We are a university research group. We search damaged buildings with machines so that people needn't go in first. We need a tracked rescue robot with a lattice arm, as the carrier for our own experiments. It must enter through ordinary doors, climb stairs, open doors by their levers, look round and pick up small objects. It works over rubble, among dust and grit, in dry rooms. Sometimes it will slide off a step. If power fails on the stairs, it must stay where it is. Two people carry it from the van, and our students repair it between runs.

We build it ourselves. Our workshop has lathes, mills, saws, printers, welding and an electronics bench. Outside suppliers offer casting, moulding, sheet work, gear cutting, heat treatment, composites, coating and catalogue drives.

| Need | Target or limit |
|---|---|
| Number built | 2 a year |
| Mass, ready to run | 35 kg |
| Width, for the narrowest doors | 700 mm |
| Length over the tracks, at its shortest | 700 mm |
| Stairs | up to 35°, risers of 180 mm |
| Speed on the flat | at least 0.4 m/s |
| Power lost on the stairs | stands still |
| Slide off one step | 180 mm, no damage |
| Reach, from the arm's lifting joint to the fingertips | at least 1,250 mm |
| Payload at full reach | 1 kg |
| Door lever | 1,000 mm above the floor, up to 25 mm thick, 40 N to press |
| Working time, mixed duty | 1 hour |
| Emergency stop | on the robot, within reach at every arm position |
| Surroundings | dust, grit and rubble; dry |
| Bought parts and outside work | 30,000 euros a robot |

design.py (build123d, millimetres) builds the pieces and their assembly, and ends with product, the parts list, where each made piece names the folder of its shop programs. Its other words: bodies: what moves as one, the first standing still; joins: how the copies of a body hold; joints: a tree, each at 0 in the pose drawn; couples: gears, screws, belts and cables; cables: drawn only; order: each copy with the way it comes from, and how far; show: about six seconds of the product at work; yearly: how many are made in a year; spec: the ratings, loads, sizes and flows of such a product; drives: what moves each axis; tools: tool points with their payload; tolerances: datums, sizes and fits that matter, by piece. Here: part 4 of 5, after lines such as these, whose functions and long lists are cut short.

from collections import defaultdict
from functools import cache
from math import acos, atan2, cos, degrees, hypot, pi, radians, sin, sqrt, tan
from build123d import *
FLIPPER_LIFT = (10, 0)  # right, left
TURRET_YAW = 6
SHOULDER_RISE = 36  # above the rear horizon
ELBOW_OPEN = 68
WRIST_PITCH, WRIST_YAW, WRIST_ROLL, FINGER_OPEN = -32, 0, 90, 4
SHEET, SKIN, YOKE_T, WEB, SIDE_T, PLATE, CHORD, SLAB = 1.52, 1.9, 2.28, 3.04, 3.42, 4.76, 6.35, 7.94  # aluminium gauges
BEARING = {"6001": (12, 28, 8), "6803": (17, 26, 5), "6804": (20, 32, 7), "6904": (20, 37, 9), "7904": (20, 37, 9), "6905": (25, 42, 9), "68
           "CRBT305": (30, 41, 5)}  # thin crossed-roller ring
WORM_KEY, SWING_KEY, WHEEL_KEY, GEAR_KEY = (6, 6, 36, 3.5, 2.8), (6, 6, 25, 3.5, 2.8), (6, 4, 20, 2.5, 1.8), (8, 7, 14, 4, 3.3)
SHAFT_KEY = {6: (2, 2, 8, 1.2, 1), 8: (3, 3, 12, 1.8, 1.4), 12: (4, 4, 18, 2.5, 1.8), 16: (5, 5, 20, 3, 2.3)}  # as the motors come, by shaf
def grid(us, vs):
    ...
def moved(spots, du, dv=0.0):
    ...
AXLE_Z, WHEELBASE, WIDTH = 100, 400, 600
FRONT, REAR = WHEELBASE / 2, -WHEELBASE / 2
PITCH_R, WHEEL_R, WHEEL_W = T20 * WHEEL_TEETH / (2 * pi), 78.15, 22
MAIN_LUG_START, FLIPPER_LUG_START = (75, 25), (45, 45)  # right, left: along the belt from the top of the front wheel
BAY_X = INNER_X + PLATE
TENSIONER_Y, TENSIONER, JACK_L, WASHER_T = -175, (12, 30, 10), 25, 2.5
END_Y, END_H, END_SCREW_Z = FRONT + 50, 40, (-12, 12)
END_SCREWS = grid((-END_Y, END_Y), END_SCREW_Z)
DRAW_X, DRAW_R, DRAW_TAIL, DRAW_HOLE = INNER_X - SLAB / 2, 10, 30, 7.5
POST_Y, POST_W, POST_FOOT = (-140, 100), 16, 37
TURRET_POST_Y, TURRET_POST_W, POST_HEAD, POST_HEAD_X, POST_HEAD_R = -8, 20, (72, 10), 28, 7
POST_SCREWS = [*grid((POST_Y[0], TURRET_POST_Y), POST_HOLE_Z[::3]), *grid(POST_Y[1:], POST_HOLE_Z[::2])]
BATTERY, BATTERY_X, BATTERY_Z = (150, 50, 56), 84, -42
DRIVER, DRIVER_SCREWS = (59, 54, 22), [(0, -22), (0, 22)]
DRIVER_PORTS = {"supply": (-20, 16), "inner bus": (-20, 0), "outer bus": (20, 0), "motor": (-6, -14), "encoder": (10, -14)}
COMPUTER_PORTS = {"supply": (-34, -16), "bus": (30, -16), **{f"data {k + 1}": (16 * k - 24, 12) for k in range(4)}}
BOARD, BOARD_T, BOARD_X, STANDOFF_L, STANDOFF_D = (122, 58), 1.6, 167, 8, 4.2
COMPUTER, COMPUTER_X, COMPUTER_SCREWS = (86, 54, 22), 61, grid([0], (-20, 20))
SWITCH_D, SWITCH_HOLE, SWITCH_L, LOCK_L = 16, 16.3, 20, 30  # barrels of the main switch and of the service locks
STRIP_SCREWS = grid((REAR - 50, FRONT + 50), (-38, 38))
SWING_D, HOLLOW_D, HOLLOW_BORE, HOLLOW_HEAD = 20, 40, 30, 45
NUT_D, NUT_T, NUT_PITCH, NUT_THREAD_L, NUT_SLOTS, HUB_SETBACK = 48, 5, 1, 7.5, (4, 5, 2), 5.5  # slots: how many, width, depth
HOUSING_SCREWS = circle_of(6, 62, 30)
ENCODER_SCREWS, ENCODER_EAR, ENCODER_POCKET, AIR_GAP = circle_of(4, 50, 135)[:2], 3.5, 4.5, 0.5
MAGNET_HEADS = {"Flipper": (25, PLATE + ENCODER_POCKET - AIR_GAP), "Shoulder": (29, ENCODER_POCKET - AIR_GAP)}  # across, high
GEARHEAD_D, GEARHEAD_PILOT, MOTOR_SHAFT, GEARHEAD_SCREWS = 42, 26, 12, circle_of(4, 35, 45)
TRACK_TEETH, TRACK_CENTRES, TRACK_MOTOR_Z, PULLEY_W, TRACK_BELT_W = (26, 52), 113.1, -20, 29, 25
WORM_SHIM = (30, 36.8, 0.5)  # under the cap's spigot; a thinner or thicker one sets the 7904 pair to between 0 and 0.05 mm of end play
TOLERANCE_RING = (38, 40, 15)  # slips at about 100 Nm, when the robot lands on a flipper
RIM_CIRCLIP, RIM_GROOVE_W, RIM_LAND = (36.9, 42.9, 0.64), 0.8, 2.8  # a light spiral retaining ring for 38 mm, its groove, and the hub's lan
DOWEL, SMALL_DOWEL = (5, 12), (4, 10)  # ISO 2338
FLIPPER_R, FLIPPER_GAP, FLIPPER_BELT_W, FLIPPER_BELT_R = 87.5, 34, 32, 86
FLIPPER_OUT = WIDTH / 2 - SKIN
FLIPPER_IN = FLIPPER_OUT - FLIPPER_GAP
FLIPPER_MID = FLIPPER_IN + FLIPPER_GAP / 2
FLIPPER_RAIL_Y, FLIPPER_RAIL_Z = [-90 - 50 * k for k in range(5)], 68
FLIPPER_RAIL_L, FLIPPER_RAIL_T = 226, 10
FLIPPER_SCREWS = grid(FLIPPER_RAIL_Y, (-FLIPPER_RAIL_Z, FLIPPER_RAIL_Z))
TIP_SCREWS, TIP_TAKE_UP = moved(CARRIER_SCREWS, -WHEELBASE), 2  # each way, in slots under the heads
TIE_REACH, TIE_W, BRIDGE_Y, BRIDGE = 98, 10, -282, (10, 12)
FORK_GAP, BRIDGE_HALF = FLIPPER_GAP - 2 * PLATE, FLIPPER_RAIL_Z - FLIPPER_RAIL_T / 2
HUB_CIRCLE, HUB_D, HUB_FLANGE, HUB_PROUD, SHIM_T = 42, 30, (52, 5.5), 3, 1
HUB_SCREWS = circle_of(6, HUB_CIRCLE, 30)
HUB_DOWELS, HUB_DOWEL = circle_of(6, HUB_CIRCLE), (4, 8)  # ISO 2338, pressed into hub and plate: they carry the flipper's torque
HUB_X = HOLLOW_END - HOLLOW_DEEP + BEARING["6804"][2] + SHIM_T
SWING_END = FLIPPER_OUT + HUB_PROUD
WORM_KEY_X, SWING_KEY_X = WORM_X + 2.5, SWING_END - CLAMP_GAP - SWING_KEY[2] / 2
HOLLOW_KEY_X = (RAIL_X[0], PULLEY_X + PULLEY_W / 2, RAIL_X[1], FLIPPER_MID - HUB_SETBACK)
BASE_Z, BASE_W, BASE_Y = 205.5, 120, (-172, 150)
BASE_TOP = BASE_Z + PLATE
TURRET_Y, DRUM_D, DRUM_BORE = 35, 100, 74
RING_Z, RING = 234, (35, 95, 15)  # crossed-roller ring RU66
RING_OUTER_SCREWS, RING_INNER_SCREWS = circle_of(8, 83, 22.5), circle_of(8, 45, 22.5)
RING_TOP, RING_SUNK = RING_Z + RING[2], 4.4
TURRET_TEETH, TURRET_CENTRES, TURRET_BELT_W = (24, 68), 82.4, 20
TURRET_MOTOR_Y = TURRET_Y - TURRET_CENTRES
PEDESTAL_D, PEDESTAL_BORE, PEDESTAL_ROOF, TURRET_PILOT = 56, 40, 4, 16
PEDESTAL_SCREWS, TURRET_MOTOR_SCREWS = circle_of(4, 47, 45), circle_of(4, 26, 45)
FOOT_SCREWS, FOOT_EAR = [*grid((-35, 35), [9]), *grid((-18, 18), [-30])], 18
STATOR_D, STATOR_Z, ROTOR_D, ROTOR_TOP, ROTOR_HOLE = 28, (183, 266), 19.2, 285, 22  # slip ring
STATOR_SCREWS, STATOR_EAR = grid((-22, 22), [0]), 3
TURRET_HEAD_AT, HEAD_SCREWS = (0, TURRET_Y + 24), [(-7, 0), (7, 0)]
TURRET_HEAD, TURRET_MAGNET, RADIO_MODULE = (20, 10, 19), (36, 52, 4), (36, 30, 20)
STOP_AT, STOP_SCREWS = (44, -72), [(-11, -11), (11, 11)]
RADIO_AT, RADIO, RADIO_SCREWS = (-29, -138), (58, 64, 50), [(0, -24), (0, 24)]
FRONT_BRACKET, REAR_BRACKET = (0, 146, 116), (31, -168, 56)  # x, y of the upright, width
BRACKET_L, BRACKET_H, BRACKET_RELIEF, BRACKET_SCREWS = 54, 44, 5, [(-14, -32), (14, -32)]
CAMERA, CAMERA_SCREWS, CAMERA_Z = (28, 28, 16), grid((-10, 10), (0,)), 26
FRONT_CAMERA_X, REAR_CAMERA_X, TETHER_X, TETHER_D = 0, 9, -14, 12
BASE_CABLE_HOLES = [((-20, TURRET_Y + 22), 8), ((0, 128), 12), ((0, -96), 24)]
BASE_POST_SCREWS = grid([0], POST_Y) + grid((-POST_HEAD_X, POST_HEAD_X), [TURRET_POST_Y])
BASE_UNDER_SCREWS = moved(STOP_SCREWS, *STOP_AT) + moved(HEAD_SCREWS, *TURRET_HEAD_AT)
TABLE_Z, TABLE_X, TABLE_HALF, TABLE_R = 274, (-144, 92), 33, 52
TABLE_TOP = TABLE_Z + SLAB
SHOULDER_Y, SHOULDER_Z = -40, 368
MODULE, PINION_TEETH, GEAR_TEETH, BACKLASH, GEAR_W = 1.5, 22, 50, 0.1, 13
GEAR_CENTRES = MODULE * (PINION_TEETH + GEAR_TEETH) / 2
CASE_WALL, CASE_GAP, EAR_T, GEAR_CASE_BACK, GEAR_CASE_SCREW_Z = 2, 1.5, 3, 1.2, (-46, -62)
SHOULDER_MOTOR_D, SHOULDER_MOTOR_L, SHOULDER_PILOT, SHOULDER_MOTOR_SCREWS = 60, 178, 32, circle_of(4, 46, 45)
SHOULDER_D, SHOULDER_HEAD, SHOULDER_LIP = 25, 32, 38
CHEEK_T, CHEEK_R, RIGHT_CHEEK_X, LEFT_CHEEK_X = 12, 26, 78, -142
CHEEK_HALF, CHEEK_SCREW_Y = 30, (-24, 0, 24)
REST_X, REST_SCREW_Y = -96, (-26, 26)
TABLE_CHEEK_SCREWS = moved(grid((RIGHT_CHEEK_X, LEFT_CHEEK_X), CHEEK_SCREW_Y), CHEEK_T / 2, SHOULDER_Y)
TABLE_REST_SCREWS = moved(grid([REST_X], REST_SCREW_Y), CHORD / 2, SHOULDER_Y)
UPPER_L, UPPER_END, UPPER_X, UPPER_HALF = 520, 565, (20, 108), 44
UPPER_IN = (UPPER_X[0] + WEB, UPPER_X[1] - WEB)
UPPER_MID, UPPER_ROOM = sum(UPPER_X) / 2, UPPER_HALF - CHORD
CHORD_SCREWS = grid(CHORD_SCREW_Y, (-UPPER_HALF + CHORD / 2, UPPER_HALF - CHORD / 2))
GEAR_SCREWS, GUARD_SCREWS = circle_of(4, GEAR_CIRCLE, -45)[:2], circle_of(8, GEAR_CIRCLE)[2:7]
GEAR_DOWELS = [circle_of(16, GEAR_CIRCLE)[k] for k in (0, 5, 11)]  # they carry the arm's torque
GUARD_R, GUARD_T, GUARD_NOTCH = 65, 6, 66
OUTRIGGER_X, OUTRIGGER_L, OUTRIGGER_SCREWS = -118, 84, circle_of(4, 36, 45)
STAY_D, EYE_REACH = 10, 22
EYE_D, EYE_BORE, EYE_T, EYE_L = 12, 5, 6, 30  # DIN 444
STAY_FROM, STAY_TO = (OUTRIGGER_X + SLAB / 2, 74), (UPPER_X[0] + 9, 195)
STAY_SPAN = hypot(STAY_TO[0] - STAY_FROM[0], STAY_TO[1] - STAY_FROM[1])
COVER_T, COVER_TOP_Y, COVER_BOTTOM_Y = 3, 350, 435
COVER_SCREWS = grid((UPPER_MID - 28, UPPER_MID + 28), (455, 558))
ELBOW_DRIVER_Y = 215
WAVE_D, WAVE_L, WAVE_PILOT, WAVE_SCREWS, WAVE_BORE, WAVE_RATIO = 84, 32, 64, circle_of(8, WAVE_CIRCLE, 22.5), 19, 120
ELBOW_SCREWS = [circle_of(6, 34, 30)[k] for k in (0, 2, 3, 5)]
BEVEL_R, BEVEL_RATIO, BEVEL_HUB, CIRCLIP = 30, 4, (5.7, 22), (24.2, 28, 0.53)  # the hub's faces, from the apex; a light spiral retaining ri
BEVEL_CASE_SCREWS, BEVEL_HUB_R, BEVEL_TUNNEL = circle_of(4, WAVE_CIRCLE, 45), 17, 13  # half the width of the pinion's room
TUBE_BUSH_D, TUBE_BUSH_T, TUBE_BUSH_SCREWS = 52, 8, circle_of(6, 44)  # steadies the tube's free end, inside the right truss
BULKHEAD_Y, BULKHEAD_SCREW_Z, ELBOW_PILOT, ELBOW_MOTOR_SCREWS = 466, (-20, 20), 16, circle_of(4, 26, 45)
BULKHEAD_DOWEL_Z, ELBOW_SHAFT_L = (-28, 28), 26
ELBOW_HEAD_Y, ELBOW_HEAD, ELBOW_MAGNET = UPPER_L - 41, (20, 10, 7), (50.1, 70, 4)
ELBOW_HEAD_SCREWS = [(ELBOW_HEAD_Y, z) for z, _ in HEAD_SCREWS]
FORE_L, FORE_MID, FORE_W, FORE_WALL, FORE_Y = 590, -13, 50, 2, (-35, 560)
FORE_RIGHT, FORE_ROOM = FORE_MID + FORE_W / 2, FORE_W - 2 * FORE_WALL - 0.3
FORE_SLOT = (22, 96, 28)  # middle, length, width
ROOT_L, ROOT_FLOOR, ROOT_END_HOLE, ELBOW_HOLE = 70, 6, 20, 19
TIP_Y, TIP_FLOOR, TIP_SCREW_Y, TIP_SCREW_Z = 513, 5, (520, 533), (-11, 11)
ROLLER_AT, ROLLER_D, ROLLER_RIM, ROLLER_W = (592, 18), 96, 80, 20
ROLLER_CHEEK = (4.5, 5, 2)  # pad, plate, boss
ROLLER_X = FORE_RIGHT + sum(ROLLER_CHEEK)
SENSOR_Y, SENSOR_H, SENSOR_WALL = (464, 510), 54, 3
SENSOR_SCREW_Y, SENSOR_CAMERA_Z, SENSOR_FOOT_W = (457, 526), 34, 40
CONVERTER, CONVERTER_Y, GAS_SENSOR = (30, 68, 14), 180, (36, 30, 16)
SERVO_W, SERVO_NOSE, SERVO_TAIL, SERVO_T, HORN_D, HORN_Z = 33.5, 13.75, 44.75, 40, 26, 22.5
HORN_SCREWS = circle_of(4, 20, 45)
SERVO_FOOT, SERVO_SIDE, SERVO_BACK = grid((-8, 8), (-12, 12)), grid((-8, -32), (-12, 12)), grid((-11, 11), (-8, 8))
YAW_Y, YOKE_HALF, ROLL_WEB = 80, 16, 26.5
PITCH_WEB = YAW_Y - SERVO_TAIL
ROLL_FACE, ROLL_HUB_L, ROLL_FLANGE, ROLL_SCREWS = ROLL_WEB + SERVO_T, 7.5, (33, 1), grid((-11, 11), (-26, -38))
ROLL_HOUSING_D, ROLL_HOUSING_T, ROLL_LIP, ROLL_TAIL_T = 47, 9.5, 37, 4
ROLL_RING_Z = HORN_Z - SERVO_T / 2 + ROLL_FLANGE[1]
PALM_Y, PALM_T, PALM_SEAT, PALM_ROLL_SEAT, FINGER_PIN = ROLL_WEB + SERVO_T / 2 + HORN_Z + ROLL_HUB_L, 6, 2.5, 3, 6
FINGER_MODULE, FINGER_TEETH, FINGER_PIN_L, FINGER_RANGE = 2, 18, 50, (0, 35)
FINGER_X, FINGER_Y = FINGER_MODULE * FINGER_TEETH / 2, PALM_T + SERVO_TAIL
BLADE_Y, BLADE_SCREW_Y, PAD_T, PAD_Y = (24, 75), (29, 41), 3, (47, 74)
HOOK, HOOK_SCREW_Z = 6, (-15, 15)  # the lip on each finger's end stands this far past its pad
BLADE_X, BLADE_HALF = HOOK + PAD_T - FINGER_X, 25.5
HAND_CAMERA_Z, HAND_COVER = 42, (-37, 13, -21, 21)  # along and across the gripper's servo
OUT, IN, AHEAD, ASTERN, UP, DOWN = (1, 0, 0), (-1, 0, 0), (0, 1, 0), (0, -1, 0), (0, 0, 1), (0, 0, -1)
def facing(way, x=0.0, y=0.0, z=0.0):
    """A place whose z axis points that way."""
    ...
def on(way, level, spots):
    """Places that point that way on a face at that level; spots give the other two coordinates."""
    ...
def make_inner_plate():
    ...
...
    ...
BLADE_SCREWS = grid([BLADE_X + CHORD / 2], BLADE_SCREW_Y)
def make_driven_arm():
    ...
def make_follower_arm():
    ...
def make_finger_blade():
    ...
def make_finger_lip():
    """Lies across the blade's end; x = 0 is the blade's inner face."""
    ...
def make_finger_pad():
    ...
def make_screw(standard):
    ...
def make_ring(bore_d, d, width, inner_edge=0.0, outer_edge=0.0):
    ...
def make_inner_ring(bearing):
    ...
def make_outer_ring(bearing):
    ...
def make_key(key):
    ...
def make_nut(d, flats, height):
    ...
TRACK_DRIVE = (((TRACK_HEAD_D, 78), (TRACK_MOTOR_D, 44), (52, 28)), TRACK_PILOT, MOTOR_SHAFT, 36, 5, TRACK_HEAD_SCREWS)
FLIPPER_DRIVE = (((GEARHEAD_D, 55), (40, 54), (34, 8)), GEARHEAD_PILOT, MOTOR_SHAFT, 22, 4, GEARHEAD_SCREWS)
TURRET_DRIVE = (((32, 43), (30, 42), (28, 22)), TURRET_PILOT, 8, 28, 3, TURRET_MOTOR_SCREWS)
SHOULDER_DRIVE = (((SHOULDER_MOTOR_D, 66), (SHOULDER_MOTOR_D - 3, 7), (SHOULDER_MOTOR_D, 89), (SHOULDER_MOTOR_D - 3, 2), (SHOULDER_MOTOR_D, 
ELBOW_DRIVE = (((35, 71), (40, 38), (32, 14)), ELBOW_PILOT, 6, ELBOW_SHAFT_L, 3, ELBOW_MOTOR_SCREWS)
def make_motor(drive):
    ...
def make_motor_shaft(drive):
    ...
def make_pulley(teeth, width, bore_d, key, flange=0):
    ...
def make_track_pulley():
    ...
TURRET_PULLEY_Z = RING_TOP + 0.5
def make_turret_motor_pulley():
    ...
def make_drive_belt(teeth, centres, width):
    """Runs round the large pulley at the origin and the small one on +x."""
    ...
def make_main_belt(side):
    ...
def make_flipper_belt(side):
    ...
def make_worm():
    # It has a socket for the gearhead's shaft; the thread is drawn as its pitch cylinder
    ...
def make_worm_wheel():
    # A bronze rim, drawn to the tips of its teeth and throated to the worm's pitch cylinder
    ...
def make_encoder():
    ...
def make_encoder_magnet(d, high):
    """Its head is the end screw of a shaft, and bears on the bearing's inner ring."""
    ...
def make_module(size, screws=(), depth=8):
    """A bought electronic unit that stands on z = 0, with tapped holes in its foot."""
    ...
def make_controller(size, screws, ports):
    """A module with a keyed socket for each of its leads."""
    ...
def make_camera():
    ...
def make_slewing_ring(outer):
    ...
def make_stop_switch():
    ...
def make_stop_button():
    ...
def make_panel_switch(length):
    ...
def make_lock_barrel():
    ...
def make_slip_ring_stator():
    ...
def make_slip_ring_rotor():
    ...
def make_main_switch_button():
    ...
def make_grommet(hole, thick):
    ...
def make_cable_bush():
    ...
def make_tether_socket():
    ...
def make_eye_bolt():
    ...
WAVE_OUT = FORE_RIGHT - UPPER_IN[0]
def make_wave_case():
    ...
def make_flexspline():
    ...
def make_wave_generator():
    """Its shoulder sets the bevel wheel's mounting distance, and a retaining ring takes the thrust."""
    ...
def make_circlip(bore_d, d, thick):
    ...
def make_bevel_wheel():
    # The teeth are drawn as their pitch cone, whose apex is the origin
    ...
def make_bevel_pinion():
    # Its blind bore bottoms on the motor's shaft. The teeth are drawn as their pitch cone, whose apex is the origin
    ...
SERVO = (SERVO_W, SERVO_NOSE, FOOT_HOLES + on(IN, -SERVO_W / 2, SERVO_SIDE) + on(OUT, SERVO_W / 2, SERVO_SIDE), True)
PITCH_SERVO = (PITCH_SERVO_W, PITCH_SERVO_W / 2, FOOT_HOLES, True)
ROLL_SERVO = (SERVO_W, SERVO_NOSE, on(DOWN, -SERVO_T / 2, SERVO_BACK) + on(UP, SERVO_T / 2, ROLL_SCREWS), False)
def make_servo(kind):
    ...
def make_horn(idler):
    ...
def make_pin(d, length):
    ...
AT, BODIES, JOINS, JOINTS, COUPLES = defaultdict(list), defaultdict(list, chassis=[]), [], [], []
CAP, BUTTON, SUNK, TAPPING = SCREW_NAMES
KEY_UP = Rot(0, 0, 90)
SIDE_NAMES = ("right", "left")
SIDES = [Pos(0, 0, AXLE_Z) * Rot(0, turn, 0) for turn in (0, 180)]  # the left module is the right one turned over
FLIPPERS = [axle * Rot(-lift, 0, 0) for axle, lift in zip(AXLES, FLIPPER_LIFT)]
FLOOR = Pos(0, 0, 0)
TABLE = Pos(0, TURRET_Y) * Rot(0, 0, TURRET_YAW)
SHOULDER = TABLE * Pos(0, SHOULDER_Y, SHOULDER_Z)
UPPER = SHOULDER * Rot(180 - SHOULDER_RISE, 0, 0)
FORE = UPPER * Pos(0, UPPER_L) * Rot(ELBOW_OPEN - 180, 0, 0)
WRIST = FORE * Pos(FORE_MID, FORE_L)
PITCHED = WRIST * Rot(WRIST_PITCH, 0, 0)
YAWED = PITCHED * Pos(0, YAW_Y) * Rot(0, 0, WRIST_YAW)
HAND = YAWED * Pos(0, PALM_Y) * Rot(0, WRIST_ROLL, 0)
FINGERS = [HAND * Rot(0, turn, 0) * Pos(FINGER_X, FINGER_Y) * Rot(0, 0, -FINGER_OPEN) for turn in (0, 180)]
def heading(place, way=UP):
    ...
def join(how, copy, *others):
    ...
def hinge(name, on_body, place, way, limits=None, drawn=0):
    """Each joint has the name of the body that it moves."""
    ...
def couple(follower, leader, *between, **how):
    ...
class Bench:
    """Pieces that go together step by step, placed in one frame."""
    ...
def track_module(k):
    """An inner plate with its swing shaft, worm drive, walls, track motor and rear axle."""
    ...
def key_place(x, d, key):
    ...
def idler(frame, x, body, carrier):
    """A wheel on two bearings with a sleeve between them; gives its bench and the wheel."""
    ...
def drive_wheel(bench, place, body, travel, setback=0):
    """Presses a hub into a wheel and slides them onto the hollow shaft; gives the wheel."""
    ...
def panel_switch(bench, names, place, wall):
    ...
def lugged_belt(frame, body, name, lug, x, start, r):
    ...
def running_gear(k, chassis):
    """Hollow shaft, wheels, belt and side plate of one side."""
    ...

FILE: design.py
def flipper_arm(k, chassis):
    side, frame = SIDE_NAMES[k], FLIPPERS[k]
    flipper, track, tip = f"{side} flipper", f"{side} track", f"{side} tip wheel"
    lifted, back = Rot(FLIPPER_LIFT[k], 0, 0), FLIPPER_IN - SKIN
    arm, inner, outer, seat_bench = (Bench(frame, flipper) for _ in range(4))
    inner.put("Flipper inner plate", facing(OUT, back))
    face = facing(IN, back)
    seat_bench.bearing("6808", face, OUT, seat_bench.put("Bearing housing", face), track)
    inner.take(f"{side} flipper bearing", seat_bench, IN)
    inner.screws(BUTTON, "M4x12", on(OUT, FLIPPER_IN, HOUSING_SCREWS))
    rails = Bench(frame, flipper)
    rails.put("Tip bridge", Pos(FLIPPER_MID, BRIDGE_Y))
    for way in (UP, DOWN):
        rails.put("Flipper rail", Pos(FLIPPER_MID, FLIPPER_RAIL_Y[2]) * Rot(0, 90 - 90 * way[2], 0) * Pos(0, 0, FLIPPER_RAIL_Z), way)
        rails.screws(SUNK, "M4x16", [facing(way, FLIPPER_MID, BRIDGE_Y, way[2] * (BRIDGE_HALF + FLIPPER_RAIL_T))])
    inner.take(f"{side} flipper rails", rails, OUT)
    inner.screws(BUTTON, "M4x12", on(IN, back, FLIPPER_SCREWS))
    fork = Bench(frame * Pos(0, -WHEELBASE), flipper)
    bench, wheel = idler(fork.frame * lifted, FLIPPER_WHEEL_X, tip, flipper)
    bench.put("Tip axle", facing(OUT, FLIPPER_MID - TIP_AXLE_L / 2), OUT, body=flipper)
    fork.take(tip, bench)
    for way in (IN, OUT):
        out = FLIPPER_MID + way[0] * FLIPPER_GAP / 2
        fork.put("Tip washer", facing(way, FLIPPER_MID + way[0] * WHEEL_W / 2), way, 20)
        fork.put("Tip carrier", facing(OUT if way == IN else IN, out), way)
        fork.screws(SUNK, "M5x12", [facing(way, out)])
        if way == IN:
            fork.put("Tip tie", facing(OUT, FLIPPER_IN + PLATE, TIE_REACH), OUT)
        fork.screws(SUNK, "M4x10", [facing(way, out, TIE_REACH)])
    inner.take(f"{side} tip fork", fork, OUT)
    inner.screws(BUTTON, "M4x6", on(IN, back, TIP_SCREWS))  # left loose until the jack screw has tensioned the belt
    arm.take(f"{side} flipper frame", inner, OUT)
    arm.put("Outer bearing spacer", facing(OUT, back), OUT, body=track)
    join("press", f"Hollow shaft-{k + 1}", arm.put("Wheel key", lifted * key_place(HOLLOW_KEY_X[3], HOLLOW_D, WHEEL_KEY), [heading(lifted, (0, 0, 4)), (40, 0, 0)], body=track))
    leader = drive_wheel(arm, lifted * facing(OUT, FLIPPER_WHEEL_X), track, 60, HUB_SETBACK)
    arm.put("Shaft nut", lifted * facing(OUT, FLIPPER_WHEEL_X + WHEEL_W - HUB_SETBACK), OUT, 20, track)  # set with medium thread lock
    name = f"{side.title()} flipper belt"
    band, belt = lugged_belt(frame * Pos(0, -FRONT), flipper, name, "Flipper lug", FLIPPER_MID - FLIPPER_BELT_W / 2, FLIPPER_LUG_START[k], FLIPPER_BELT_R)
    arm.take(name, band, OUT)
    arm.screws(CAP, f"M5x{JACK_L}", [facing(AHEAD, FLIPPER_MID, TIE_REACH + TIE_W / 2 + JACK_L - WHEELBASE)], travel=JACK_L)
    arm.put("Shim ring", facing(OUT, HUB_X - SHIM_T), OUT)
    plate = outer.put("Flipper outer plate", facing(OUT, FLIPPER_OUT))
    hub = outer.put("Flipper hub", facing(OUT, HUB_X) * KEY_UP, IN)
    for dowel in outer.put_all("Hub dowel pin", on(OUT, FLIPPER_OUT - HUB_FLANGE[1], HUB_DOWELS), OUT, 20):
        join("press", dowel, plate, hub)
    outer.put("Hub ring", facing(OUT, WIDTH / 2), OUT)
    outer.screws(BUTTON, "M4x8", on(OUT, WIDTH / 2 + SHEET, HUB_SCREWS))
    arm.take(f"{side} flipper cover", outer, OUT)
    arm.screws(BUTTON, "M4x12", on(OUT, WIDTH / 2, FLIPPER_SCREWS))
    arm.screws(BUTTON, "M4x6", on(OUT, WIDTH / 2, TIP_SCREWS))
    arm.put("Swing key", key_place(SWING_KEY_X, SWING_D, SWING_KEY), OUT)
    arm.put("End washer", facing(OUT, SWING_END), OUT)
    arm.screws(BUTTON, "M6x12", [facing(OUT, SWING_END + WASHER_T)])
    chassis.steps += arm.steps
    hinge(tip, flipper, bench.frame, heading(SIDES[k].inverse(), IN))
    couple(tip, track, wheel, leader, belt=belt)


def camera(bench, place, wall, kind, size, travel=None):
    """On the outer face of a wall, screwed from behind."""
    bench.put("Camera", place, heading(place))
    bench.screws(kind, size, [place * screw for screw in on(DOWN, -wall, CAMERA_SCREWS)], travel=travel)


def turret_base(chassis):
    """Goes on while both bays are open, so that its leads are laid and plugged in sight."""
    base, mount = Bench(FLOOR), Bench(FLOOR)
    base.put("Base plate", Pos(0, 0, BASE_Z))
    pedestal = mount.put("Motor pedestal", Pos(0, TURRET_MOTOR_Y, PEDESTAL_Z))
    mount.put("Pedestal foot", Pos(0, TURRET_MOTOR_Y, BASE_TOP), DOWN)
    mount.screws(SUNK, "M3x12", on(DOWN, BASE_TOP, moved(PEDESTAL_SCREWS, 0, TURRET_MOTOR_Y)))
    face = Pos(0, TURRET_MOTOR_Y, RING_TOP - PEDESTAL_ROOF)
    _, spindle = mount.unit([("Turret motor", face), ("Turret motor shaft", face, "turret motor")], DOWN, 80)
    mount.screws(SUNK, "M3x8", on(UP, RING_TOP, moved(TURRET_MOTOR_SCREWS, 0, TURRET_MOTOR_Y)))
    mount.put("Pulley spacer", Pos(0, TURRET_MOTOR_Y, RING_TOP), UP)
    pulley = Bench(Pos(0, TURRET_MOTOR_Y), "turret motor")
    small = pulley.put("Turret motor pulley", Pos(0, 0, TURRET_PULLEY_Z))
    join("press", pedestal, pulley.bearing("6803", Pos(0, 0, PULLEY_RING_Z), DOWN, small, "chassis"))
    mount.take("turret motor pulley", pulley, UP)
    join("glue", spindle, small)
    _, rotor = base.unit([("Slip ring stator", Pos(0, TURRET_Y, BASE_TOP)), ("Slip ring rotor", TABLE * Pos(0, 0, BASE_TOP), "turret")], UP)
    base.screws(BUTTON, "M3x8", on(UP, BASE_TOP + STATOR_EAR, moved(STATOR_SCREWS, 0, TURRET_Y)))
    base.unit([(name, Pos(*STOP_AT, BASE_TOP)) for name in ("Stop switch", "Stop button")], UP)
    base.put("Turret encoder head", Pos(*TURRET_HEAD_AT, BASE_TOP), UP)
    base.screws(CAP, "M3x10", on(DOWN, BASE_Z, BASE_UNDER_SCREWS))
    chassis.take("turret base", base, UP, 80)
    chassis.screws(SUNK, "M5x12", on(UP, BASE_TOP, BASE_POST_SCREWS))

    for end, (x, y, _), turn, camera_x in (("front", FRONT_BRACKET, 0, FRONT_CAMERA_X), ("rear", REAR_BRACKET, 180, REAR_CAMERA_X)):
        place = Pos(x, y, BASE_TOP) * Rot(0, 0, turn)
        tray = Bench(place)
        tray.put(f"{end.title()} bracket", FLOOR)
        camera(tray, facing(AHEAD, camera_x, 0, CAMERA_Z), SKIN, BUTTON, "M3x8")
        if end == "rear":
            tray.put("Tether socket", facing(AHEAD, TETHER_X, 0, CAMERA_Z), AHEAD)
            tray.put("Socket nut", facing(ASTERN, TETHER_X, -SKIN, CAMERA_Z), ASTERN, 20)
        chassis.take(f"{end} bracket", tray, UP)
        chassis.screws(BUTTON, "M4x6", [place * screw for screw in on(UP, SKIN, BRACKET_SCREWS)])
    for name, (spot, _) in zip(("Encoder", "Front", "Rear"), BASE_CABLE_HOLES):
        chassis.put(f"{name} grommet", Pos(*spot, BASE_Z), UP, 30)
    join("glue", "Base plate-1", chassis.put("Radio", Pos(*RADIO_AT, BASE_TOP), UP))  # by foam tape
    dome = Bench(Pos(*RADIO_AT, BASE_TOP))
    dome.put("Radio dome", FLOOR)
    panel_switch(dome, ("Main switch", "Main switch button"), Pos(0, 0, RADIO[2]), 2)
    chassis.take("radio dome", dome, UP)
    chassis.screws(CAP, "M3x8", on(UP, BASE_TOP + 3.5, moved(RADIO_SCREWS, *RADIO_AT)), travel=60)

    chassis.put("Drum", Pos(0, TURRET_Y, BASE_TOP), UP, 90)
    ring_bench = Bench(TABLE, "turret")
    _, inner = ring_bench.unit([("Slewing outer ring", Rot(0, 0, -TURRET_YAW) * Pos(0, 0, RING_Z), "chassis"), ("Slewing inner ring", Pos(0, 0, RING_Z))])
    join("glue", inner, ring_bench.put("Turret magnet ring", facing(DOWN, z=RING_Z), DOWN))
    chassis.take("slewing ring", ring_bench, UP)
    chassis.screws(CAP, "M4x40", on(UP, RING_TOP - RING_SUNK, moved(RING_OUTER_SCREWS, 0, TURRET_Y)))
    table = Bench(TABLE, "turret")
    large = table.put("Turret pulley", Pos(0, 0, RING_TOP), UP)
    chassis.steps += table.steps
    chassis.take("turret motor", mount, UP, 130)
    belt = chassis.belt("Turret belt", Pos(0, TURRET_Y, RING_TOP + TURRET_TEETH_Z[0] + 0.2) * Rot(0, 0, -90))
    chassis.screws(BUTTON, "M4x10", on(UP, PEDESTAL_Z, moved(FOOT_SCREWS, 0, TURRET_MOTOR_Y)), travel=70)  # with the pedestal drawn back against the belt

    hinge("turret", "chassis", TABLE, UP)
    hinge("turret motor", "chassis", Pos(0, TURRET_MOTOR_Y, RING_TOP), UP)
    couple("turret motor", "turret", small, large, belt=belt)
    return rotor


def turntable(chassis, rotor):
    """Comes off by eight screws from above; each of the rotor's six leads ends in a plug that passes its hole."""
    table, stand = Bench(TABLE, "turret"), Bench(TABLE, "turret")
    stand.put("Turntable", Pos(0, 0, TABLE_Z))
    join("press", rotor, stand.put("Turret grommet", Pos(0, 0, TABLE_Z), UP, 30))  # it turns the slip ring's rotor without loading its bearings
    for end, way, face in (("right", OUT, facing(OUT, RIGHT_CHEEK_X)), ("left", IN, facing(IN, LEFT_CHEEK_X + CHEEK_T) * Rot(0, 0, 180))):
        cheek = Bench(SHOULDER, "turret")
        seat_copy = cheek.put(f"{end.title()} cheek", face)
        cheek.bearing("6905", face * Pos(0, 0, CHEEK_T - BEARING["6905"][2]), way, seat_copy, "shoulder")
        stand.take(f"{end} cheek", cheek, UP)
    stand.screws(SUNK, "M5x16", on(DOWN, TABLE_Z, TABLE_CHEEK_SCREWS))
    stand.put("Motor rest", facing(OUT, REST_X, SHOULDER_Y, SHOULDER_Z - GEAR_CENTRES), UP)
    stand.screws(SUNK, "M3x12", on(DOWN, TABLE_Z, TABLE_REST_SCREWS))
    table.take("turntable", stand, UP)
    table.screws(SUNK, "M4x40", on(UP, TABLE_TOP, RING_INNER_SCREWS))
    face = facing(OUT, RIGHT_CHEEK_X, SHOULDER_Y, SHOULDER_Z - GEAR_CENTRES)
    meshed = Rot(0, 0, 90 + 180 / PINION_TEETH + (90 + SHOULDER_RISE) * GEAR_TEETH / PINION_TEETH)
    _, spindle = table.unit([("Shoulder motor", face), ("Shoulder motor shaft", face * meshed, "shoulder motor")], [(-28, 0, 0), (0, 0, 140)])
    table.screws(SUNK, "M5x20", [face * screw for screw in on(UP, CHEEK_T, SHOULDER_MOTOR_SCREWS)])
    join("glue", spindle, table.put("Pinion", face * Pos(0, 0, CHEEK_T + GEAR_HUB - 0.5) * meshed, OUT, body="shoulder motor"))
    chassis.steps += table.steps

    hinge("shoulder", "turret", SHOULDER, IN, (0, 180), SHOULDER_RISE)
    hinge("shoulder motor", "turret", TABLE * face, DOWN)
    couple("shoulder motor", "shoulder", "Pinion-1", "Shoulder gear-1", ratio=-GEAR_TEETH / PINION_TEETH)

def upper_arm(chassis):
    arm, drive, right, brace, fitting = (Bench(UPPER, "shoulder") for _ in range(5))
    arm.put("Left truss", facing(OUT, UPPER_X[0]))
    arm.put("Elbow encoder head", facing(IN, UPPER_X[0], ELBOW_HEAD_Y) * KEY_UP, IN)
    arm.screws(SUNK, "M3x8", on(OUT, UPPER_IN[0], ELBOW_HEAD_SCREWS))
    face, output = facing(OUT, UPPER_IN[0], UPPER_L), UPPER.inverse() * FORE * facing(OUT, UPPER_IN[0])
    _, flexspline, generator = arm.unit([("Circular spline", face), ("Flexspline", output, "elbow"), ("Wave generator", face, "wave generator")], OUT)
    arm.screws(CAP, "M3x10", on(IN, UPPER_X[0], moved(WAVE_SCREWS, UPPER_L)))
    join("glue", flexspline, arm.put("Elbow magnet ring", output * Pos(0, 0, WAVE_OUT), IN, body="elbow"))
    join("glue", flexspline, arm.put("Cable tube", output * Pos(0, 0, WAVE_OUT), IN, 100, "elbow"))
    face = facing(AHEAD, UPPER_MID, BULKHEAD_Y)
    join("press", drive.put("Bulkhead", face), *drive.put_all("Small dowel pin", on(OUT, UPPER_X[0], grid([BULKHEAD_Y + SLAB / 2], BULKHEAD_DOWEL_Z)), IN, 20))
    _, spindle = drive.unit([("Elbow motor", face), ("Elbow motor shaft", face, "elbow motor")], ASTERN)
    drive.screws(CAP, "M3x12", [face * screw for screw in on(UP, SLAB, ELBOW_MOTOR_SCREWS)])
    pinion = drive.put("Bevel pinion", facing(AHEAD, UPPER_MID, UPPER_L), AHEAD, body="elbow motor")
    join("glue", spindle, pinion)
    arm.take("elbow motor", drive, OUT, 100)
    wheel = arm.put("Bevel wheel", facing(OUT, UPPER_MID, UPPER_L), OUT, body="wave generator")
    join("glue", generator, wheel)
    join("snap", arm.put("Retaining ring", facing(OUT, UPPER_MID + BEVEL_HUB[1], UPPER_L), OUT, 30, "wave generator"), generator)
    arm.put("Bevel case", facing(OUT, UPPER_IN[0], UPPER_L), OUT, 80)  # a third full of grease
    arm.screws(CAP, "M3x10", on(OUT, UPPER_IN[0] + WAVE_L + EAR_T, moved(BEVEL_CASE_SCREWS, UPPER_L)), travel=50)
    chord = Bench(UPPER, "shoulder")
    chord.put("Bottom chord", Pos(UPPER_MID, 0, UPPER_ROOM))
    chord.put("Motor driver", facing(DOWN, UPPER_MID, ELBOW_DRIVER_Y, UPPER_ROOM), DOWN)
    chord.screws(SUNK, "M3x12", on(UP, UPPER_HALF, moved(DRIVER_SCREWS, UPPER_MID, ELBOW_DRIVER_Y)))
    arm.take("bottom chord", chord, UP)
    arm.put("Top chord", Pos(UPPER_MID, 0, -UPPER_HALF), DOWN)
    side_screws = CHORD_SCREWS + grid([BULKHEAD_Y + SLAB / 2], BULKHEAD_SCREW_Z)
    arm.screws(BUTTON, "M3x10", on(IN, UPPER_X[0], side_screws))
    truss = right.put("Right truss", facing(OUT, UPPER_IN[1]))
    right.put("Elbow grommet", facing(OUT, UPPER_IN[1], UPPER_L), OUT, 30)
    right.put("Tube bush", facing(IN, UPPER_IN[1], UPPER_L), IN)
    right.screws(BUTTON, "M3x10", on(OUT, UPPER_X[1], moved(TUBE_BUSH_SCREWS, UPPER_L)))
    spur = right.put("Shoulder gear", facing(OUT, UPPER_IN[1] - GEAR_W), IN)
    for dowel in right.put_all("Dowel pin", on(IN, UPPER_X[1], GEAR_DOWELS), OUT, 20):
        join("press", dowel, truss, spur)
    right.screws(BUTTON, "M5x14", on(OUT, UPPER_X[1], GEAR_SCREWS))
    arm.take("right truss", right, OUT)
    arm.screws(BUTTON, "M3x10", on(OUT, UPPER_X[1], side_screws))

    brace.put("Outrigger", facing(OUT, OUTRIGGER_X))
    brace.put("Outrigger hub", facing(IN, OUTRIGGER_X), IN)
    brace.screws(CAP, "M4x14", on(OUT, OUTRIGGER_X + SLAB, OUTRIGGER_SCREWS))
    slant = degrees(atan2(STAY_TO[1] - STAY_FROM[1], STAY_TO[0] - STAY_FROM[0]))
    for end, way in (("bottom", UP), ("top", DOWN)):
        stay = Bench(UPPER * Pos(*STAY_FROM, way[2] * (UPPER_HALF + EYE_T / 2)) * Rot(0, 0, slant), "shoulder")
        stay.put("Stay", facing(OUT, EYE_REACH))
        for place, out in ((FLOOR, IN), (Pos(STAY_SPAN, 0) * Rot(0, 0, 180), OUT)):
            eye = Bench(stay.frame * place, "shoulder")
            bolt = eye.put("Eye bolt", FLOOR)
            eye.put("Stay nut", facing(IN, EYE_REACH), OUT, 20)
            stay.take(f"{bolt} and nut", eye, out)
        brace.take(f"{end} stay", stay, way)
        brace.screws(BUTTON, "M4x16", on(way, way[2] * (UPPER_HALF + EYE_T), [STAY_FROM]))
    arm.take("outrigger", brace, IN)
    for way in (UP, DOWN):
        arm.screws(BUTTON, "M4x12", on(way, way[2] * (UPPER_HALF + EYE_T), [STAY_TO]))

    fitting.take("upper arm", arm, [(3.5, 0, 0), heading(UPPER.inverse(), (0, 0, 150))])
    spindle = Bench(UPPER, "shoulder")
    shaft = spindle.put("Shoulder shaft", facing(OUT, LEFT_CHEEK_X))
    join("press", shaft, spindle.put("Gear key", facing(OUT, SHOULDER_KEY_X) * Pos(SHOULDER_D / 2 - GEAR_KEY[3], 0, 0), AHEAD))
    fitting.take("shoulder shaft", spindle, OUT, 270)
    fitting.put("Shoulder magnet", facing(IN, LEFT_CHEEK_X), IN)
    cases = Bench(SHOULDER, "turret")
    for end, way in (("Front", AHEAD), ("Rear", ASTERN)):
        cases.put(f"{end} gear case", facing(OUT, RIGHT_CHEEK_X + CHEEK_T), [(0, 41 * way[1], 0), (0, 30 * way[1], -50), (60, 0, 0)])
        cases.screws(BUTTON, "M3x8", on(way, way[1] * (CHEEK_HALF + EAR_T), grid([RIGHT_CHEEK_X + CHEEK_T / 2], GEAR_CASE_SCREW_Z)))
    fitting.steps += cases.steps
    fitting.put("Gear guard", facing(OUT, UPPER_X[1]), OUT)
    fitting.screws(SUNK, "M5x20", on(OUT, UPPER_X[1] + GUARD_T, GUARD_SCREWS))
    reader, face = Bench(SHOULDER, "turret"), facing(IN, LEFT_CHEEK_X) * Rot(0, 0, -90)
    reader.put("Encoder", face, IN)
    reader.screws(CAP, "M3x8", [face * screw for screw in on(UP, ENCODER_EAR, ENCODER_SCREWS)])
    fitting.put("Elbow cover", FLOOR, AHEAD, 240)
    for way in (UP, DOWN):
        fitting.screws(SUNK, "M3x8", on(way, way[2] * (UPPER_HALF + COVER_T), COVER_SCREWS))
    chassis.steps += fitting.steps + reader.steps

    hinge("elbow", "shoulder", FORE, OUT, (15, 185), ELBOW_OPEN)
    hinge("wave generator", "shoulder", FORE, OUT)
    hinge("elbow motor", "shoulder", UPPER * Pos(UPPER_MID, BULKHEAD_Y), AHEAD)
    couple("wave generator", "elbow", generator, flexspline, ratio=-WAVE_RATIO, unit=True)
    couple("elbow motor", "wave generator", pinion, wheel, ratio=BEVEL_RATIO, unit=True)  # a bought matched pair that runs in the bevel case


def servo(bench, name, place, turned_place, body, way=None):
    bench.unit([(name, place), (name + " horn", turned_place, body)], way)


def horn_screws(bench, place, thick, body):
    for way in (UP, DOWN):
        bench.screws(CAP, "M2.5x6", [place * screw for screw in on(way, way[2] * (HORN_Z + thick), HORN_SCREWS)], body)


def forearm(chassis):
    arm, tip, fitting = (Bench(FORE, "elbow") for _ in range(3))
    half, sideways = FORE_W / 2, Rot(0, 90, 0)
    tube_copy = arm.put("Forearm", Pos(FORE_MID, 0))
    block = arm.put("Root block", facing(IN, FORE_RIGHT - FORE_WALL), ASTERN, 80)
    join("press", block, arm.put("Cable bush", facing(IN, FORE_RIGHT - FORE_WALL - ROOT_FLOOR), IN, 60))
    fitting.take("forearm", arm, IN)
    fitting.screws(CAP, "M5x16", on(IN, FORE_RIGHT - FORE_WALL - ROOT_FLOOR, ELBOW_SCREWS), travel=70)
    through_slot = [(0, 0, half - FORE_WALL - CONVERTER[2] / 2), (-6, 0, 0), (0, FORE_SLOT[0] - CONVERTER_Y, 0), (-60, 0, 0)]
    join("glue", tube_copy, fitting.put("Servo controller", Pos(FORE_MID, CONVERTER_Y, FORE_WALL - half), through_slot))  # by thermal tape
    box = fitting.put("Sensor box", Pos(FORE_MID, 0, half), UP)
    rear, front = on(UP, half + SENSOR_WALL, grid([FORE_MID], SENSOR_SCREW_Y))
    fitting.screws(BUTTON, "M3x8", [rear])
    fitting.put("Sensor nut", facing(DOWN, FORE_MID, SENSOR_SCREW_Y[0], half - FORE_WALL), DOWN, 70)

    axis = Pos(FORE_MID, FORE_L)
    tip.put("Tip block", facing(ASTERN, FORE_MID + TIP_PLAY, TIP_FACE, TIP_PLAY))
    servo(tip, "Pitch servo", axis * sideways, axis * Rot(WRIST_PITCH, 0, 0) * sideways, "wrist pitch", AHEAD)
    tip.screws(CAP, "M2.5x8", [axis * sideways * screw for screw in on(ASTERN, -SERVO_TAIL - TIP_FLOOR, SERVO_FOOT)], travel=45)
    fitting.take("pitch servo", tip, AHEAD)
    fitting.screws(BUTTON, "M3x10", [front])
    camera(fitting, facing(AHEAD, FORE_MID, SENSOR_Y[1], half + SENSOR_CAMERA_Z), SENSOR_WALL, CAP, "M3x8", 60)
    join("glue", box, fitting.put("Gas sensor", Pos(FORE_MID, SENSOR_Y[0] + 20, half + SENSOR_WALL), [(0, 0, 3), (0, -60, 0)]))  # by foam tape

    pitch, link = Bench(PITCHED, "wrist pitch"), Bench(PITCHED, "wrist pitch")
    link.put("Pitch yoke", sideways)
    servo(link, "Servo", Pos(0, YAW_Y), Pos(0, YAW_Y) * Rot(0, 0, WRIST_YAW), "wrist yaw", AHEAD)
    link.screws(CAP, "M2.5x6", on(ASTERN, PITCH_WEB - YOKE_T, SERVO_FOOT))
    pitch.take("pitch link", link, AHEAD)
    horn_screws(pitch, sideways, YOKE_T, "wrist pitch")
    yaw, link = Bench(YAWED, "wrist yaw"), Bench(YAWED, "wrist yaw")
    link.put("Yaw yoke", FLOOR)
    face = facing(AHEAD, y=ROLL_FACE - SERVO_T / 2)
    servo(link, "Roll servo", face, face * Rot(0, 0, WRIST_ROLL), "wrist roll", AHEAD)
    link.screws(CAP, "M2.5x6", on(ASTERN, ROLL_WEB - YOKE_T, SERVO_BACK))
    nose = Bench(YAWED * facing(AHEAD, y=ROLL_FACE), "wrist yaw")
    seat_copy = nose.put("Roll housing", FLOOR)
    inner = nose.bearing("CRBT305", Pos(0, 0, ROLL_RING_Z), DOWN, seat_copy, "wrist roll")
    join("press", inner, nose.put("Roll hub", Pos(0, 0, ROLL_RING_Z - ROLL_FLANGE[1]) * Rot(0, 0, WRIST_ROLL), DOWN, 30, "wrist roll"))
    link.take("roll bearing", nose, AHEAD)
    link.screws(CAP, "M2.5x8", [facing(AHEAD, y=ROLL_FACE) * screw for screw in on(UP, ROLL_TAIL_T, ROLL_SCREWS)])
    yaw.take("yaw link", link, AHEAD)
    horn_screws(yaw, FLOOR, YOKE_T, "wrist yaw")

    leaning, wheel, cheek = (Bench(FORE, "elbow") for _ in range(3))
    face = facing(OUT, ROLLER_X, *ROLLER_AT)
    hub = wheel.put("Roller hub", face, body="roller")
    join("glue", hub, wheel.put("Roller tyre", face, OUT, body="roller"))
    wheel.bearing("6001", face, IN, hub, "elbow", "roller")
    wheel.put("Roller axle", face, OUT)
    cheek.put("Roller cheek", facing(OUT, FORE_RIGHT))
    cheek.take("roller", wheel, OUT)
    cheek.screws(SUNK, "M6x16", [facing(IN, FORE_RIGHT + ROLLER_CHEEK[0], *ROLLER_AT)])
    leaning.take("roller cheek", cheek, OUT)
    leaning.screws(CAP, "M4x16", on(OUT, FORE_RIGHT + sum(ROLLER_CHEEK[:2]), grid(TIP_SCREW_Y, TIP_SCREW_Z)))
    chassis.steps += fitting.steps + pitch.steps + leaning.steps + yaw.steps

    hinge("roller", "elbow", FORE * face, UP)
    hinge("wrist pitch", "elbow", WRIST, OUT, (-100, 100), WRIST_PITCH)
    hinge("wrist yaw", "wrist pitch", YAWED, UP, (-90, 90), WRIST_YAW)
    hinge("wrist roll", "wrist yaw", HAND, AHEAD, (-180, 180), WRIST_ROLL)


def hand(chassis):
    palm, group = Bench(HAND, "wrist roll"), Bench(HAND, "wrist roll")
    join("glue", group.put("Palm", FLOOR), group.put("Finger pin", Pos(-FINGER_X, FINGER_Y, -FINGER_PIN_L / 2), UP))
    camera(group, facing(AHEAD, 0, PALM_T, HAND_CAMERA_Z), PALM_T, BUTTON, "M3x10")
    palm.take("palm", group, AHEAD)
    palm.screws(CAP, "M2.5x14", on(AHEAD, PALM_ROLL_SEAT, HORN_SCREWS), travel=80)
    pivot = Pos(FINGER_X, FINGER_Y)
    servo(palm, "Servo", pivot, pivot * Rot(0, 0, -FINGER_OPEN), "gripper", OUT)
    palm.screws(CAP, "M2.5x6", on(IN, PALM_FACE - PALM_SEAT, PALM_SERVO_SCREWS), travel=45)
    palm.put("Hand cover", pivot * facing(OUT, SERVO_W / 2), OUT)
    palm.screws(BUTTON, "M2.5x6", on(OUT, FINGER_X + SERVO_W / 2 + SHEET, PALM_SERVO_SCREWS))
    chassis.steps += palm.steps
    for frame, body, name in zip(FINGERS, ("gripper", "follower finger"), ("Driven arm", "Follower arm")):
        finger, blade = Bench(frame, body), Bench(frame, body)
        finger.put(name, Pos(0, 0, HORN_Z), UP, 30)
        finger.put(name, Pos(0, 0, -HORN_Z - WEB), DOWN, 30)
        if body == "gripper":
            horn_screws(finger, FLOOR, WEB, body)
        join("glue", blade.put("Finger blade", facing(OUT, BLADE_X)), blade.put("Finger pad", facing(OUT, BLADE_X - PAD_T), IN))
        end = Pos(BLADE_X, BLADE_Y[1]) * facing(AHEAD)
        blade.put("Finger lip", end, AHEAD)
        blade.screws(BUTTON, "M3x10", [end * screw for screw in on(UP, WEB, grid([CHORD / 2], HOOK_SCREW_Z))])
        finger.take(f"{body} blade", blade, AHEAD)
        for way in (UP, DOWN):
            finger.screws(BUTTON, "M3x10", on(way, way[2] * (HORN_Z + WEB), BLADE_SCREWS))
        chassis.steps += finger.steps
        hinge(body, "wrist roll", frame, DOWN, FINGER_RANGE if body == "gripper" else None, FINGER_OPEN)
    couple("follower finger", "gripper", "Follower arm-2", "Driven arm-1", ratio=1)


def robot():
    chassis = Bench(FLOOR)
    chassis.take("right module", track_module(0))
    chassis.put_all("End block", [Pos(0, y, AXLE_Z) for y in (-END_Y, END_Y)], IN)
    chassis.put("Centre strip", SIDES[0] * facing(OUT), IN)
    chassis.put_all("Post", [Pos(0, y, AXLE_Z) for y in POST_Y], UP, 160)
    chassis.put("Turret post", facing(ASTERN, 0, TURRET_POST_Y + TURRET_POST_W / 2, AXLE_Z), UP, 160)
    chassis.take("left module", track_module(1), IN)
    for frame in SIDES:
        chassis.screws(BUTTON, "M5x14", [frame * screw for screw in on(OUT, BAY_X, POST_SCREWS + END_SCREWS)])
        chassis.screws(TAPPING, "3.5x13", [frame * screw for screw in on(OUT, BAY_X, STRIP_SCREWS)])
    chassis.screws(CAP, "M4x40", on(ASTERN, -END_Y - POST_W / 2, grid((-DRAW_X, DRAW_X), [AXLE_Z])), travel=70)
    rotor = turret_base(chassis)
    for k in (0, 1):
        running_gear(k, chassis)
        flipper_arm(k, chassis)
    turntable(chassis, rotor)
    upper_arm(chassis)
    forearm(chassis)
    hand(chassis)
    return chassis.steps


ORDER = robot()


def copies(name, piece):
    return [place * piece for place in AT[name]]


if __name__ == "__main__":
    assembly = Compound(children=[
        *copies("Inner plate", make_inner_plate()),  # Inner plate
        *copies("Swing housing", make_swing_housing()),  # Swing housing
        *copies("Inner ring 6904", make_inner_ring("6904")),  # Inner ring 6904
        *copies("Outer ring 6904", make_outer_ring("6904")),  # Outer ring 6904
        *copies("Swing shaft", make_swing_shaft()),  # Swing shaft
        *copies("Worm key", make_key(WORM_KEY)),  # Worm key
        *copies("Slip hub", make_slip_hub()),  # Slip hub
        *copies("Tolerance ring", make_ring(*TOLERANCE_RING)),  # Tolerance ring
        *copies("Worm wheel", make_worm_wheel()),  # Worm wheel
        *copies("Rim retaining ring", make_circlip(*RIM_CIRCLIP)),  # Rim retaining ring
        *copies("Flipper magnet", make_encoder_magnet(*MAGNET_HEADS["Flipper"])),  # Flipper magnet
        *copies("Encoder", make_encoder()),  # Encoder
        *copies("Worm housing", make_worm_housing()),  # Worm housing
        *copies("Inner ring 6806", make_inner_ring("6806")),  # Inner ring 6806
        *copies("Outer ring 6806", make_outer_ring("6806")),  # Outer ring 6806
        *copies("Dowel pin", make_pin(*DOWEL)),  # Dowel pin
        *copies("Inner ring 7904", make_inner_ring("7904")),  # Inner ring 7904
        *copies("Outer ring 7904", make_outer_ring("7904")),  # Outer ring 7904
        *copies("Worm shim", make_ring(*WORM_SHIM)),  # Worm shim
        *copies("Worm cap", make_worm_cap()),  # Worm cap
        *copies("Worm", make_worm()),  # Worm
        *copies("Worm motor plate", make_worm_motor_plate()),  # Worm motor plate
        *copies("Flipper motor", make_motor(FLIPPER_DRIVE)),  # Flipper motor
        *copies("Flipper motor shaft", make_motor_shaft(FLIPPER_DRIVE)),  # Flipper motor shaft
        *copies("Rear axle", make_rear_axle()),  # Rear axle
        *copies("Draw eye", make_draw_eye()),  # Draw eye
        *copies("Cross wall", make_cross_wall()),  # Cross wall
        *copies("Motor shim", make_motor_shim()),  # Motor shim
        *copies("Track motor plate", make_track_motor_plate()),  # Track motor plate
        *copies("Track motor", make_motor(TRACK_DRIVE)),  # Track motor
        *copies("Track motor shaft", make_motor_shaft(TRACK_DRIVE)),  # Track motor shaft
        *copies("Track motor pulley", make_pulley(TRACK_TEETH[0], PULLEY_W, MOTOR_SHAFT, SHAFT_KEY[MOTOR_SHAFT], 45)),  # Track motor pulley
        *copies("Post", make_post()),  # Post
        *copies("Turret post", make_turret_post()),  # Turret post
        *copies("End block", make_end_block()),  # End block
        *copies("Centre strip", make_centre_strip()),  # Centre strip
        *copies("Hollow shaft", make_hollow_shaft()),  # Hollow shaft
        *copies("Inner ring 6804", make_inner_ring("6804")),  # Inner ring 6804
        *copies("Outer ring 6804", make_outer_ring("6804")),  # Outer ring 6804
        *copies("Swing sleeve", make_swing_sleeve()),  # Swing sleeve
        *copies("Wheel key", make_key(WHEEL_KEY)),  # Wheel key
        *copies("Drive wheel", make_drive_wheel()),  # Drive wheel
        *copies("Wheel hub", make_wheel_hub()),  # Wheel hub
        *copies("Wheel spacer", make_wheel_spacer()),  # Wheel spacer
        *copies("Track pulley", make_track_pulley()),  # Track pulley
        *copies("Track drive belt", make_drive_belt(TRACK_TEETH, TRACK_CENTRES, TRACK_BELT_W)),  # Track drive belt
        *copies("Inner bearing spacer", make_inner_bearing_spacer()),  # Inner bearing spacer
        *copies("Inner axle spacer", make_inner_axle_spacer()),  # Inner axle spacer
        *copies("Idler wheel", make_idler_wheel()),  # Idler wheel
        *copies("Inner ring 6001", make_inner_ring("6001")),  # Inner ring 6001
        *copies("Outer ring 6001", make_outer_ring("6001")),  # Outer ring 6001
        *copies("Idler sleeve", make_idler_sleeve()),  # Idler sleeve
        *copies("Middle axle spacer", make_middle_axle_spacer()),  # Middle axle spacer
        *copies("Outer axle spacer", make_outer_axle_spacer()),  # Outer axle spacer
        *copies("Bay floor", make_bay_floor()),  # Bay floor
        *copies("Battery rail", make_battery_rail()),  # Battery rail
        *copies("Battery sleeve", make_battery_sleeve()),  # Battery sleeve
        *copies("Battery liner", make_battery_liner()),  # Battery liner
        *copies("Bay lid", make_bay_lid()),  # Bay lid
        *copies("Standoff", make_ring(3, STANDOFF_D, STANDOFF_L)),  # Standoff
        *copies("Power board", make_power_board()),  # Power board
        *copies("Motor driver", make_controller(DRIVER, DRIVER_SCREWS, DRIVER_PORTS)),  # Motor driver
        *copies("Computer", make_controller(COMPUTER, COMPUTER_SCREWS, COMPUTER_PORTS)),  # Computer
        *copies("Slide rail", make_slide_rail()),  # Slide rail
        *copies("Right main belt", make_main_belt(0)),  # Right main belt
        *copies("Main lug", make_main_lug()),  # Main lug
        *copies("Side plate", make_side_plate()),  # Side plate
        *copies("Belt guide", make_belt_guide()),  # Belt guide
        *copies("Bearing housing", make_bearing_housing()),  # Bearing housing
        *copies("Inner ring 6808", make_inner_ring("6808")),  # Inner ring 6808
        *copies("Outer ring 6808", make_outer_ring("6808")),  # Outer ring 6808
        *copies("Switch collar", make_switch_collar()),  # Switch collar
        *copies("Switch bezel", make_switch_bezel()),  # Switch bezel
        *copies("Service lock", make_panel_switch(LOCK_L)),  # Service lock
        *copies("Service lock barrel", make_lock_barrel()),  # Service lock barrel
        *copies("Main switch", make_panel_switch(SWITCH_L)),  # Main switch
        *copies("Main switch button", make_main_switch_button()),  # Main switch button
        *copies("Switch nut", make_nut(SWITCH_D, 19, 3)),  # Switch nut
        *copies("Axle collar", make_axle_collar()),  # Axle collar
        *copies("Tensioner", make_tensioner()),  # Tensioner
        *copies("Battery", make_module(BATTERY)),  # Battery
        *copies("Hatch", make_hatch()),  # Hatch
        *copies("Battery pad", make_battery_pad()),  # Battery pad
        *copies("Middle bearing spacer", make_middle_bearing_spacer()),  # Middle bearing spacer
        *copies("Flipper inner plate", make_flipper_inner_plate()),  # Flipper inner plate
        *copies("Flipper rail", make_flipper_rail()),  # Flipper rail
        *copies("Tip carrier", make_tip_carrier()),  # Tip carrier
        *copies("Tip tie", make_tip_tie()),  # Tip tie
        *copies("Tip bridge", make_tip_bridge()),  # Tip bridge
        *copies("Outer bearing spacer", make_outer_bearing_spacer()),  # Outer bearing spacer
        *copies("Shaft nut", make_shaft_nut()),  # Shaft nut
        *copies("Tip axle", make_tip_axle()),  # Tip axle
        *copies("Tip washer", make_tip_washer()),  # Tip washer
        *copies("Right flipper belt", make_flipper_belt(0)),  # Right flipper belt
        *copies("Flipper lug", make_flipper_lug()),  # Flipper lug
        *copies("Shim ring", make_ring(SWING_D + 0.1, 23.5, SHIM_T)),  # Shim ring
        *copies("Flipper outer plate", make_flipper_outer_plate()),  # Flipper outer plate
        *copies("Flipper hub", make_flipper_hub()),  # Flipper hub
        *copies("Hub dowel pin", make_pin(*HUB_DOWEL)),  # Hub dowel pin
        *copies("Hub ring", make_hub_ring()),  # Hub ring
        *copies("Swing key", make_key(SWING_KEY)),  # Swing key
        *copies("End washer", make_end_washer()),  # End washer
        *copies("Network switch", make_controller(COMPUTER, COMPUTER_SCREWS, COMPUTER_PORTS)),  # Network switch
        *copies("Left main belt", make_main_belt(1)),  # Left main belt
        *copies("Left flipper belt", make_flipper_belt(1)),  # Left flipper belt
        *copies("Base plate", make_base_plate()),  # Base plate
        *copies("Motor pedestal", make_motor_pedestal()),  # Motor pedestal
        *copies("Pedestal foot", make_pedestal_foot()),  # Pedestal foot
        *copies("Turret motor", make_motor(TURRET_DRIVE)),  # Turret motor
        *copies("Turret motor shaft", make_motor_shaft(TURRET_DRIVE)),  # Turret motor shaft
        *copies("Pulley spacer", make_pulley_spacer()),  # Pulley spacer
        *copies("Turret motor pulley", make_turret_motor_pulley()),  # Turret motor pulley
        *copies("Inner ring 6803", make_inner_ring("6803")),  # Inner ring 6803
        *copies("Outer ring 6803", make_outer_ring("6803")),  # Outer ring 6803
        *copies("Slip ring stator", make_slip_ring_stator()),  # Slip ring stator
        *copies("Slip ring rotor", make_slip_ring_rotor()),  # Slip ring rotor
        *copies("Stop switch", make_stop_switch()),  # Stop switch
        *copies("Stop button", make_stop_button()),  # Stop button

        *copies("Turret encoder head", make_module(TURRET_HEAD, HEAD_SCREWS)),  # Turret encoder head
        *copies("Front bracket", make_front_bracket()),  # Front bracket
        *copies("Camera", make_camera()),  # Camera
        *copies("Rear bracket", make_rear_bracket()),  # Rear bracket
        *copies("Tether socket", make_tether_socket()),  # Tether socket
        *copies("Socket nut", make_nut(TETHER_D, 15, 3)),  # Socket nut
        *copies("Turret grommet", make_grommet(ROTOR_HOLE, SLAB)),  # Turret grommet
        *copies("Encoder grommet", make_grommet(BASE_CABLE_HOLES[0][1], PLATE)),  # Encoder grommet
        *copies("Front grommet", make_grommet(BASE_CABLE_HOLES[1][1], PLATE + SKIN)),  # Front grommet
        *copies("Rear grommet", make_grommet(BASE_CABLE_HOLES[2][1], PLATE)),  # Rear grommet
        *copies("Radio", make_module(RADIO_MODULE)),  # Radio
        *copies("Radio dome", make_radio_dome()),  # Radio dome
        *copies("Drum", make_drum()),  # Drum
        *copies("Slewing outer ring", make_slewing_ring(True)),  # Slewing outer ring
        *copies("Slewing inner ring", make_slewing_ring(False)),  # Slewing inner ring
        *copies("Turret magnet ring", make_ring(*TURRET_MAGNET)),  # Turret magnet ring
        *copies("Turret pulley", make_turret_pulley()),  # Turret pulley
        *copies("Turret belt", make_drive_belt(TURRET_TEETH, TURRET_CENTRES, TURRET_BELT_W)),  # Turret belt
        *copies("Turntable", make_turntable()),  # Turntable
        *copies("Right cheek", make_right_cheek()),  # Right cheek
        *copies("Inner ring 6905", make_inner_ring("6905")),  # Inner ring 6905
        *copies("Outer ring 6905", make_outer_ring("6905")),  # Outer ring 6905
        *copies("Left cheek", make_left_cheek()),  # Left cheek
        *copies("Motor rest", make_motor_rest()),  # Motor rest
        *copies("Shoulder motor", make_motor(SHOULDER_DRIVE)),  # Shoulder motor
        *copies("Shoulder motor shaft", make_motor_shaft(SHOULDER_DRIVE)),  # Shoulder motor shaft
        *copies("Pinion", make_pinion()),  # Pinion
        *copies("Left truss", make_left_truss()),  # Left truss
        *copies("Elbow encoder head", make_module(ELBOW_HEAD, HEAD_SCREWS, 6)),  # Elbow encoder head
        *copies("Circular spline", make_wave_case()),  # Circular spline
        *copies("Flexspline", make_flexspline()),  # Flexspline
        *copies("Wave generator", make_wave_generator()),  # Wave generator
        *copies("Elbow magnet ring", make_ring(*ELBOW_MAGNET)),  # Elbow magnet ring
        *copies("Cable tube", make_cable_tube()),  # Cable tube
        *copies("Bulkhead", make_bulkhead()),  # Bulkhead
        *copies("Small dowel pin", make_pin(*SMALL_DOWEL)),  # Small dowel pin
        *copies("Elbow motor", make_motor(ELBOW_DRIVE)),  # Elbow motor
        *copies("Elbow motor shaft", make_motor_shaft(ELBOW_DRIVE)),  # Elbow motor shaft
        *copies("Bevel pinion", make_bevel_pinion()),  # Bevel pinion
        *copies("Bevel wheel", make_bevel_wheel()),  # Bevel wheel
        *copies("Retaining ring", make_circlip(*CIRCLIP)),  # Retaining ring
        *copies("Bevel case", make_bevel_case()),  # Bevel case
        *copies("Bottom chord", make_bottom_chord()),  # Bottom chord
        *copies("Top chord", make_top_chord()),  # Top chord
        *copies("Right truss", make_right_truss()),  # Right truss
        *copies("Elbow grommet", make_grommet(ELBOW_HOLE, WEB)),  # Elbow grommet
        *copies("Tube bush", make_tube_bush()),  # Tube bush
        *copies("Shoulder gear", make_shoulder_gear()),  # Shoulder gear
        *copies("Outrigger", make_outrigger()),  # Outrigger
        *copies("Outrigger hub", make_outrigger_hub()),  # Outrigger hub
        *copies("Stay", make_stay()),  # Stay
        *copies("Eye bolt", make_eye_bolt()),  # Eye bolt
        *copies("Stay nut", make_nut(5, 8, 4.7)),  # Stay nut
        *copies("Shoulder shaft", make_shoulder_shaft()),  # Shoulder shaft
        *copies("Gear key", make_key(GEAR_KEY)),  # Gear key
        *copies("Shoulder magnet", make_encoder_magnet(*MAGNET_HEADS["Shoulder"])),  # Shoulder magnet
        *copies("Front gear case", make_front_gear_case()),  # Front gear case
        *copies("Rear gear case", make_rear_gear_case()),  # Rear gear case
        *copies("Gear guard", make_gear_guard()),  # Gear guard
        *copies("Elbow cover", make_elbow_cover()),  # Elbow cover
        *copies("Forearm", make_forearm()),  # Forearm
        *copies("Cable bush", make_cable_bush()),  # Cable bush
        *copies("Root block", make_root_block()),  # Root block
        *copies("Servo controller", make_module(CONVERTER)),  # Servo controller
        *copies("Sensor box", make_sensor_box()),  # Sensor box
        *copies("Sensor nut", make_nut(3, 5.5, 2.4)),  # Sensor nut
        *copies("Tip block", make_tip_block()),  # Tip block
        *copies("Pitch servo", make_servo(PITCH_SERVO)),  # Pitch servo
        *copies("Pitch servo horn", make_horn(True)),  # Pitch servo horn
        *copies("Servo", make_servo(SERVO)),  # Servo
        *copies("Servo horn", make_horn(True)),  # Servo horn
        *copies("Gas sensor", make_module(GAS_SENSOR)),  # Gas sensor
        *copies("Pitch yoke", make_pitch_yoke()),  # Pitch yoke
        *copies("Yaw yoke", make_yaw_yoke()),  # Yaw yoke
        *copies("Roll servo", make_servo(ROLL_SERVO)),  # Roll servo
        *copies("Roll servo horn", make_horn(False)),  # Roll servo horn
        *copies("Roll housing", make_roll_housing()),  # Roll housing
        *copies("Inner ring CRBT305", make_inner_ring("CRBT305")),  # Inner ring CRBT305
        *copies("Outer ring CRBT305", make_outer_ring("CRBT305")),  # Outer ring CRBT305
        *copies("Roll hub", make_roll_hub()),  # Roll hub
        *copies("Roller hub", make_roller_hub()),  # Roller hub
        *copies("Roller tyre", make_roller_tyre()),  # Roller tyre
        *copies("Roller axle", make_roller_axle()),  # Roller axle
        *copies("Roller cheek", make_roller_cheek()),  # Roller cheek
        *copies("Palm", make_palm()),  # Palm
        *copies("Finger pin", make_pin(FINGER_PIN, FINGER_PIN_L)),  # Finger pin
        *copies("Driven arm", make_driven_arm()),  # Driven arm
        *copies("Finger blade", make_finger_blade()),  # Finger blade
        *copies("Finger pad", make_finger_pad()),  # Finger pad
        *copies("Hand cover", make_hand_cover()),  # Hand cover
        *copies("Finger lip", make_finger_lip()),  # Finger lip
        *copies("Follower arm", make_follower_arm()),  # Follower arm
        *copies("Button screw M2.5x6", make_screw("ISO7380 M2.5x6")),  # Button screw M2.5x6
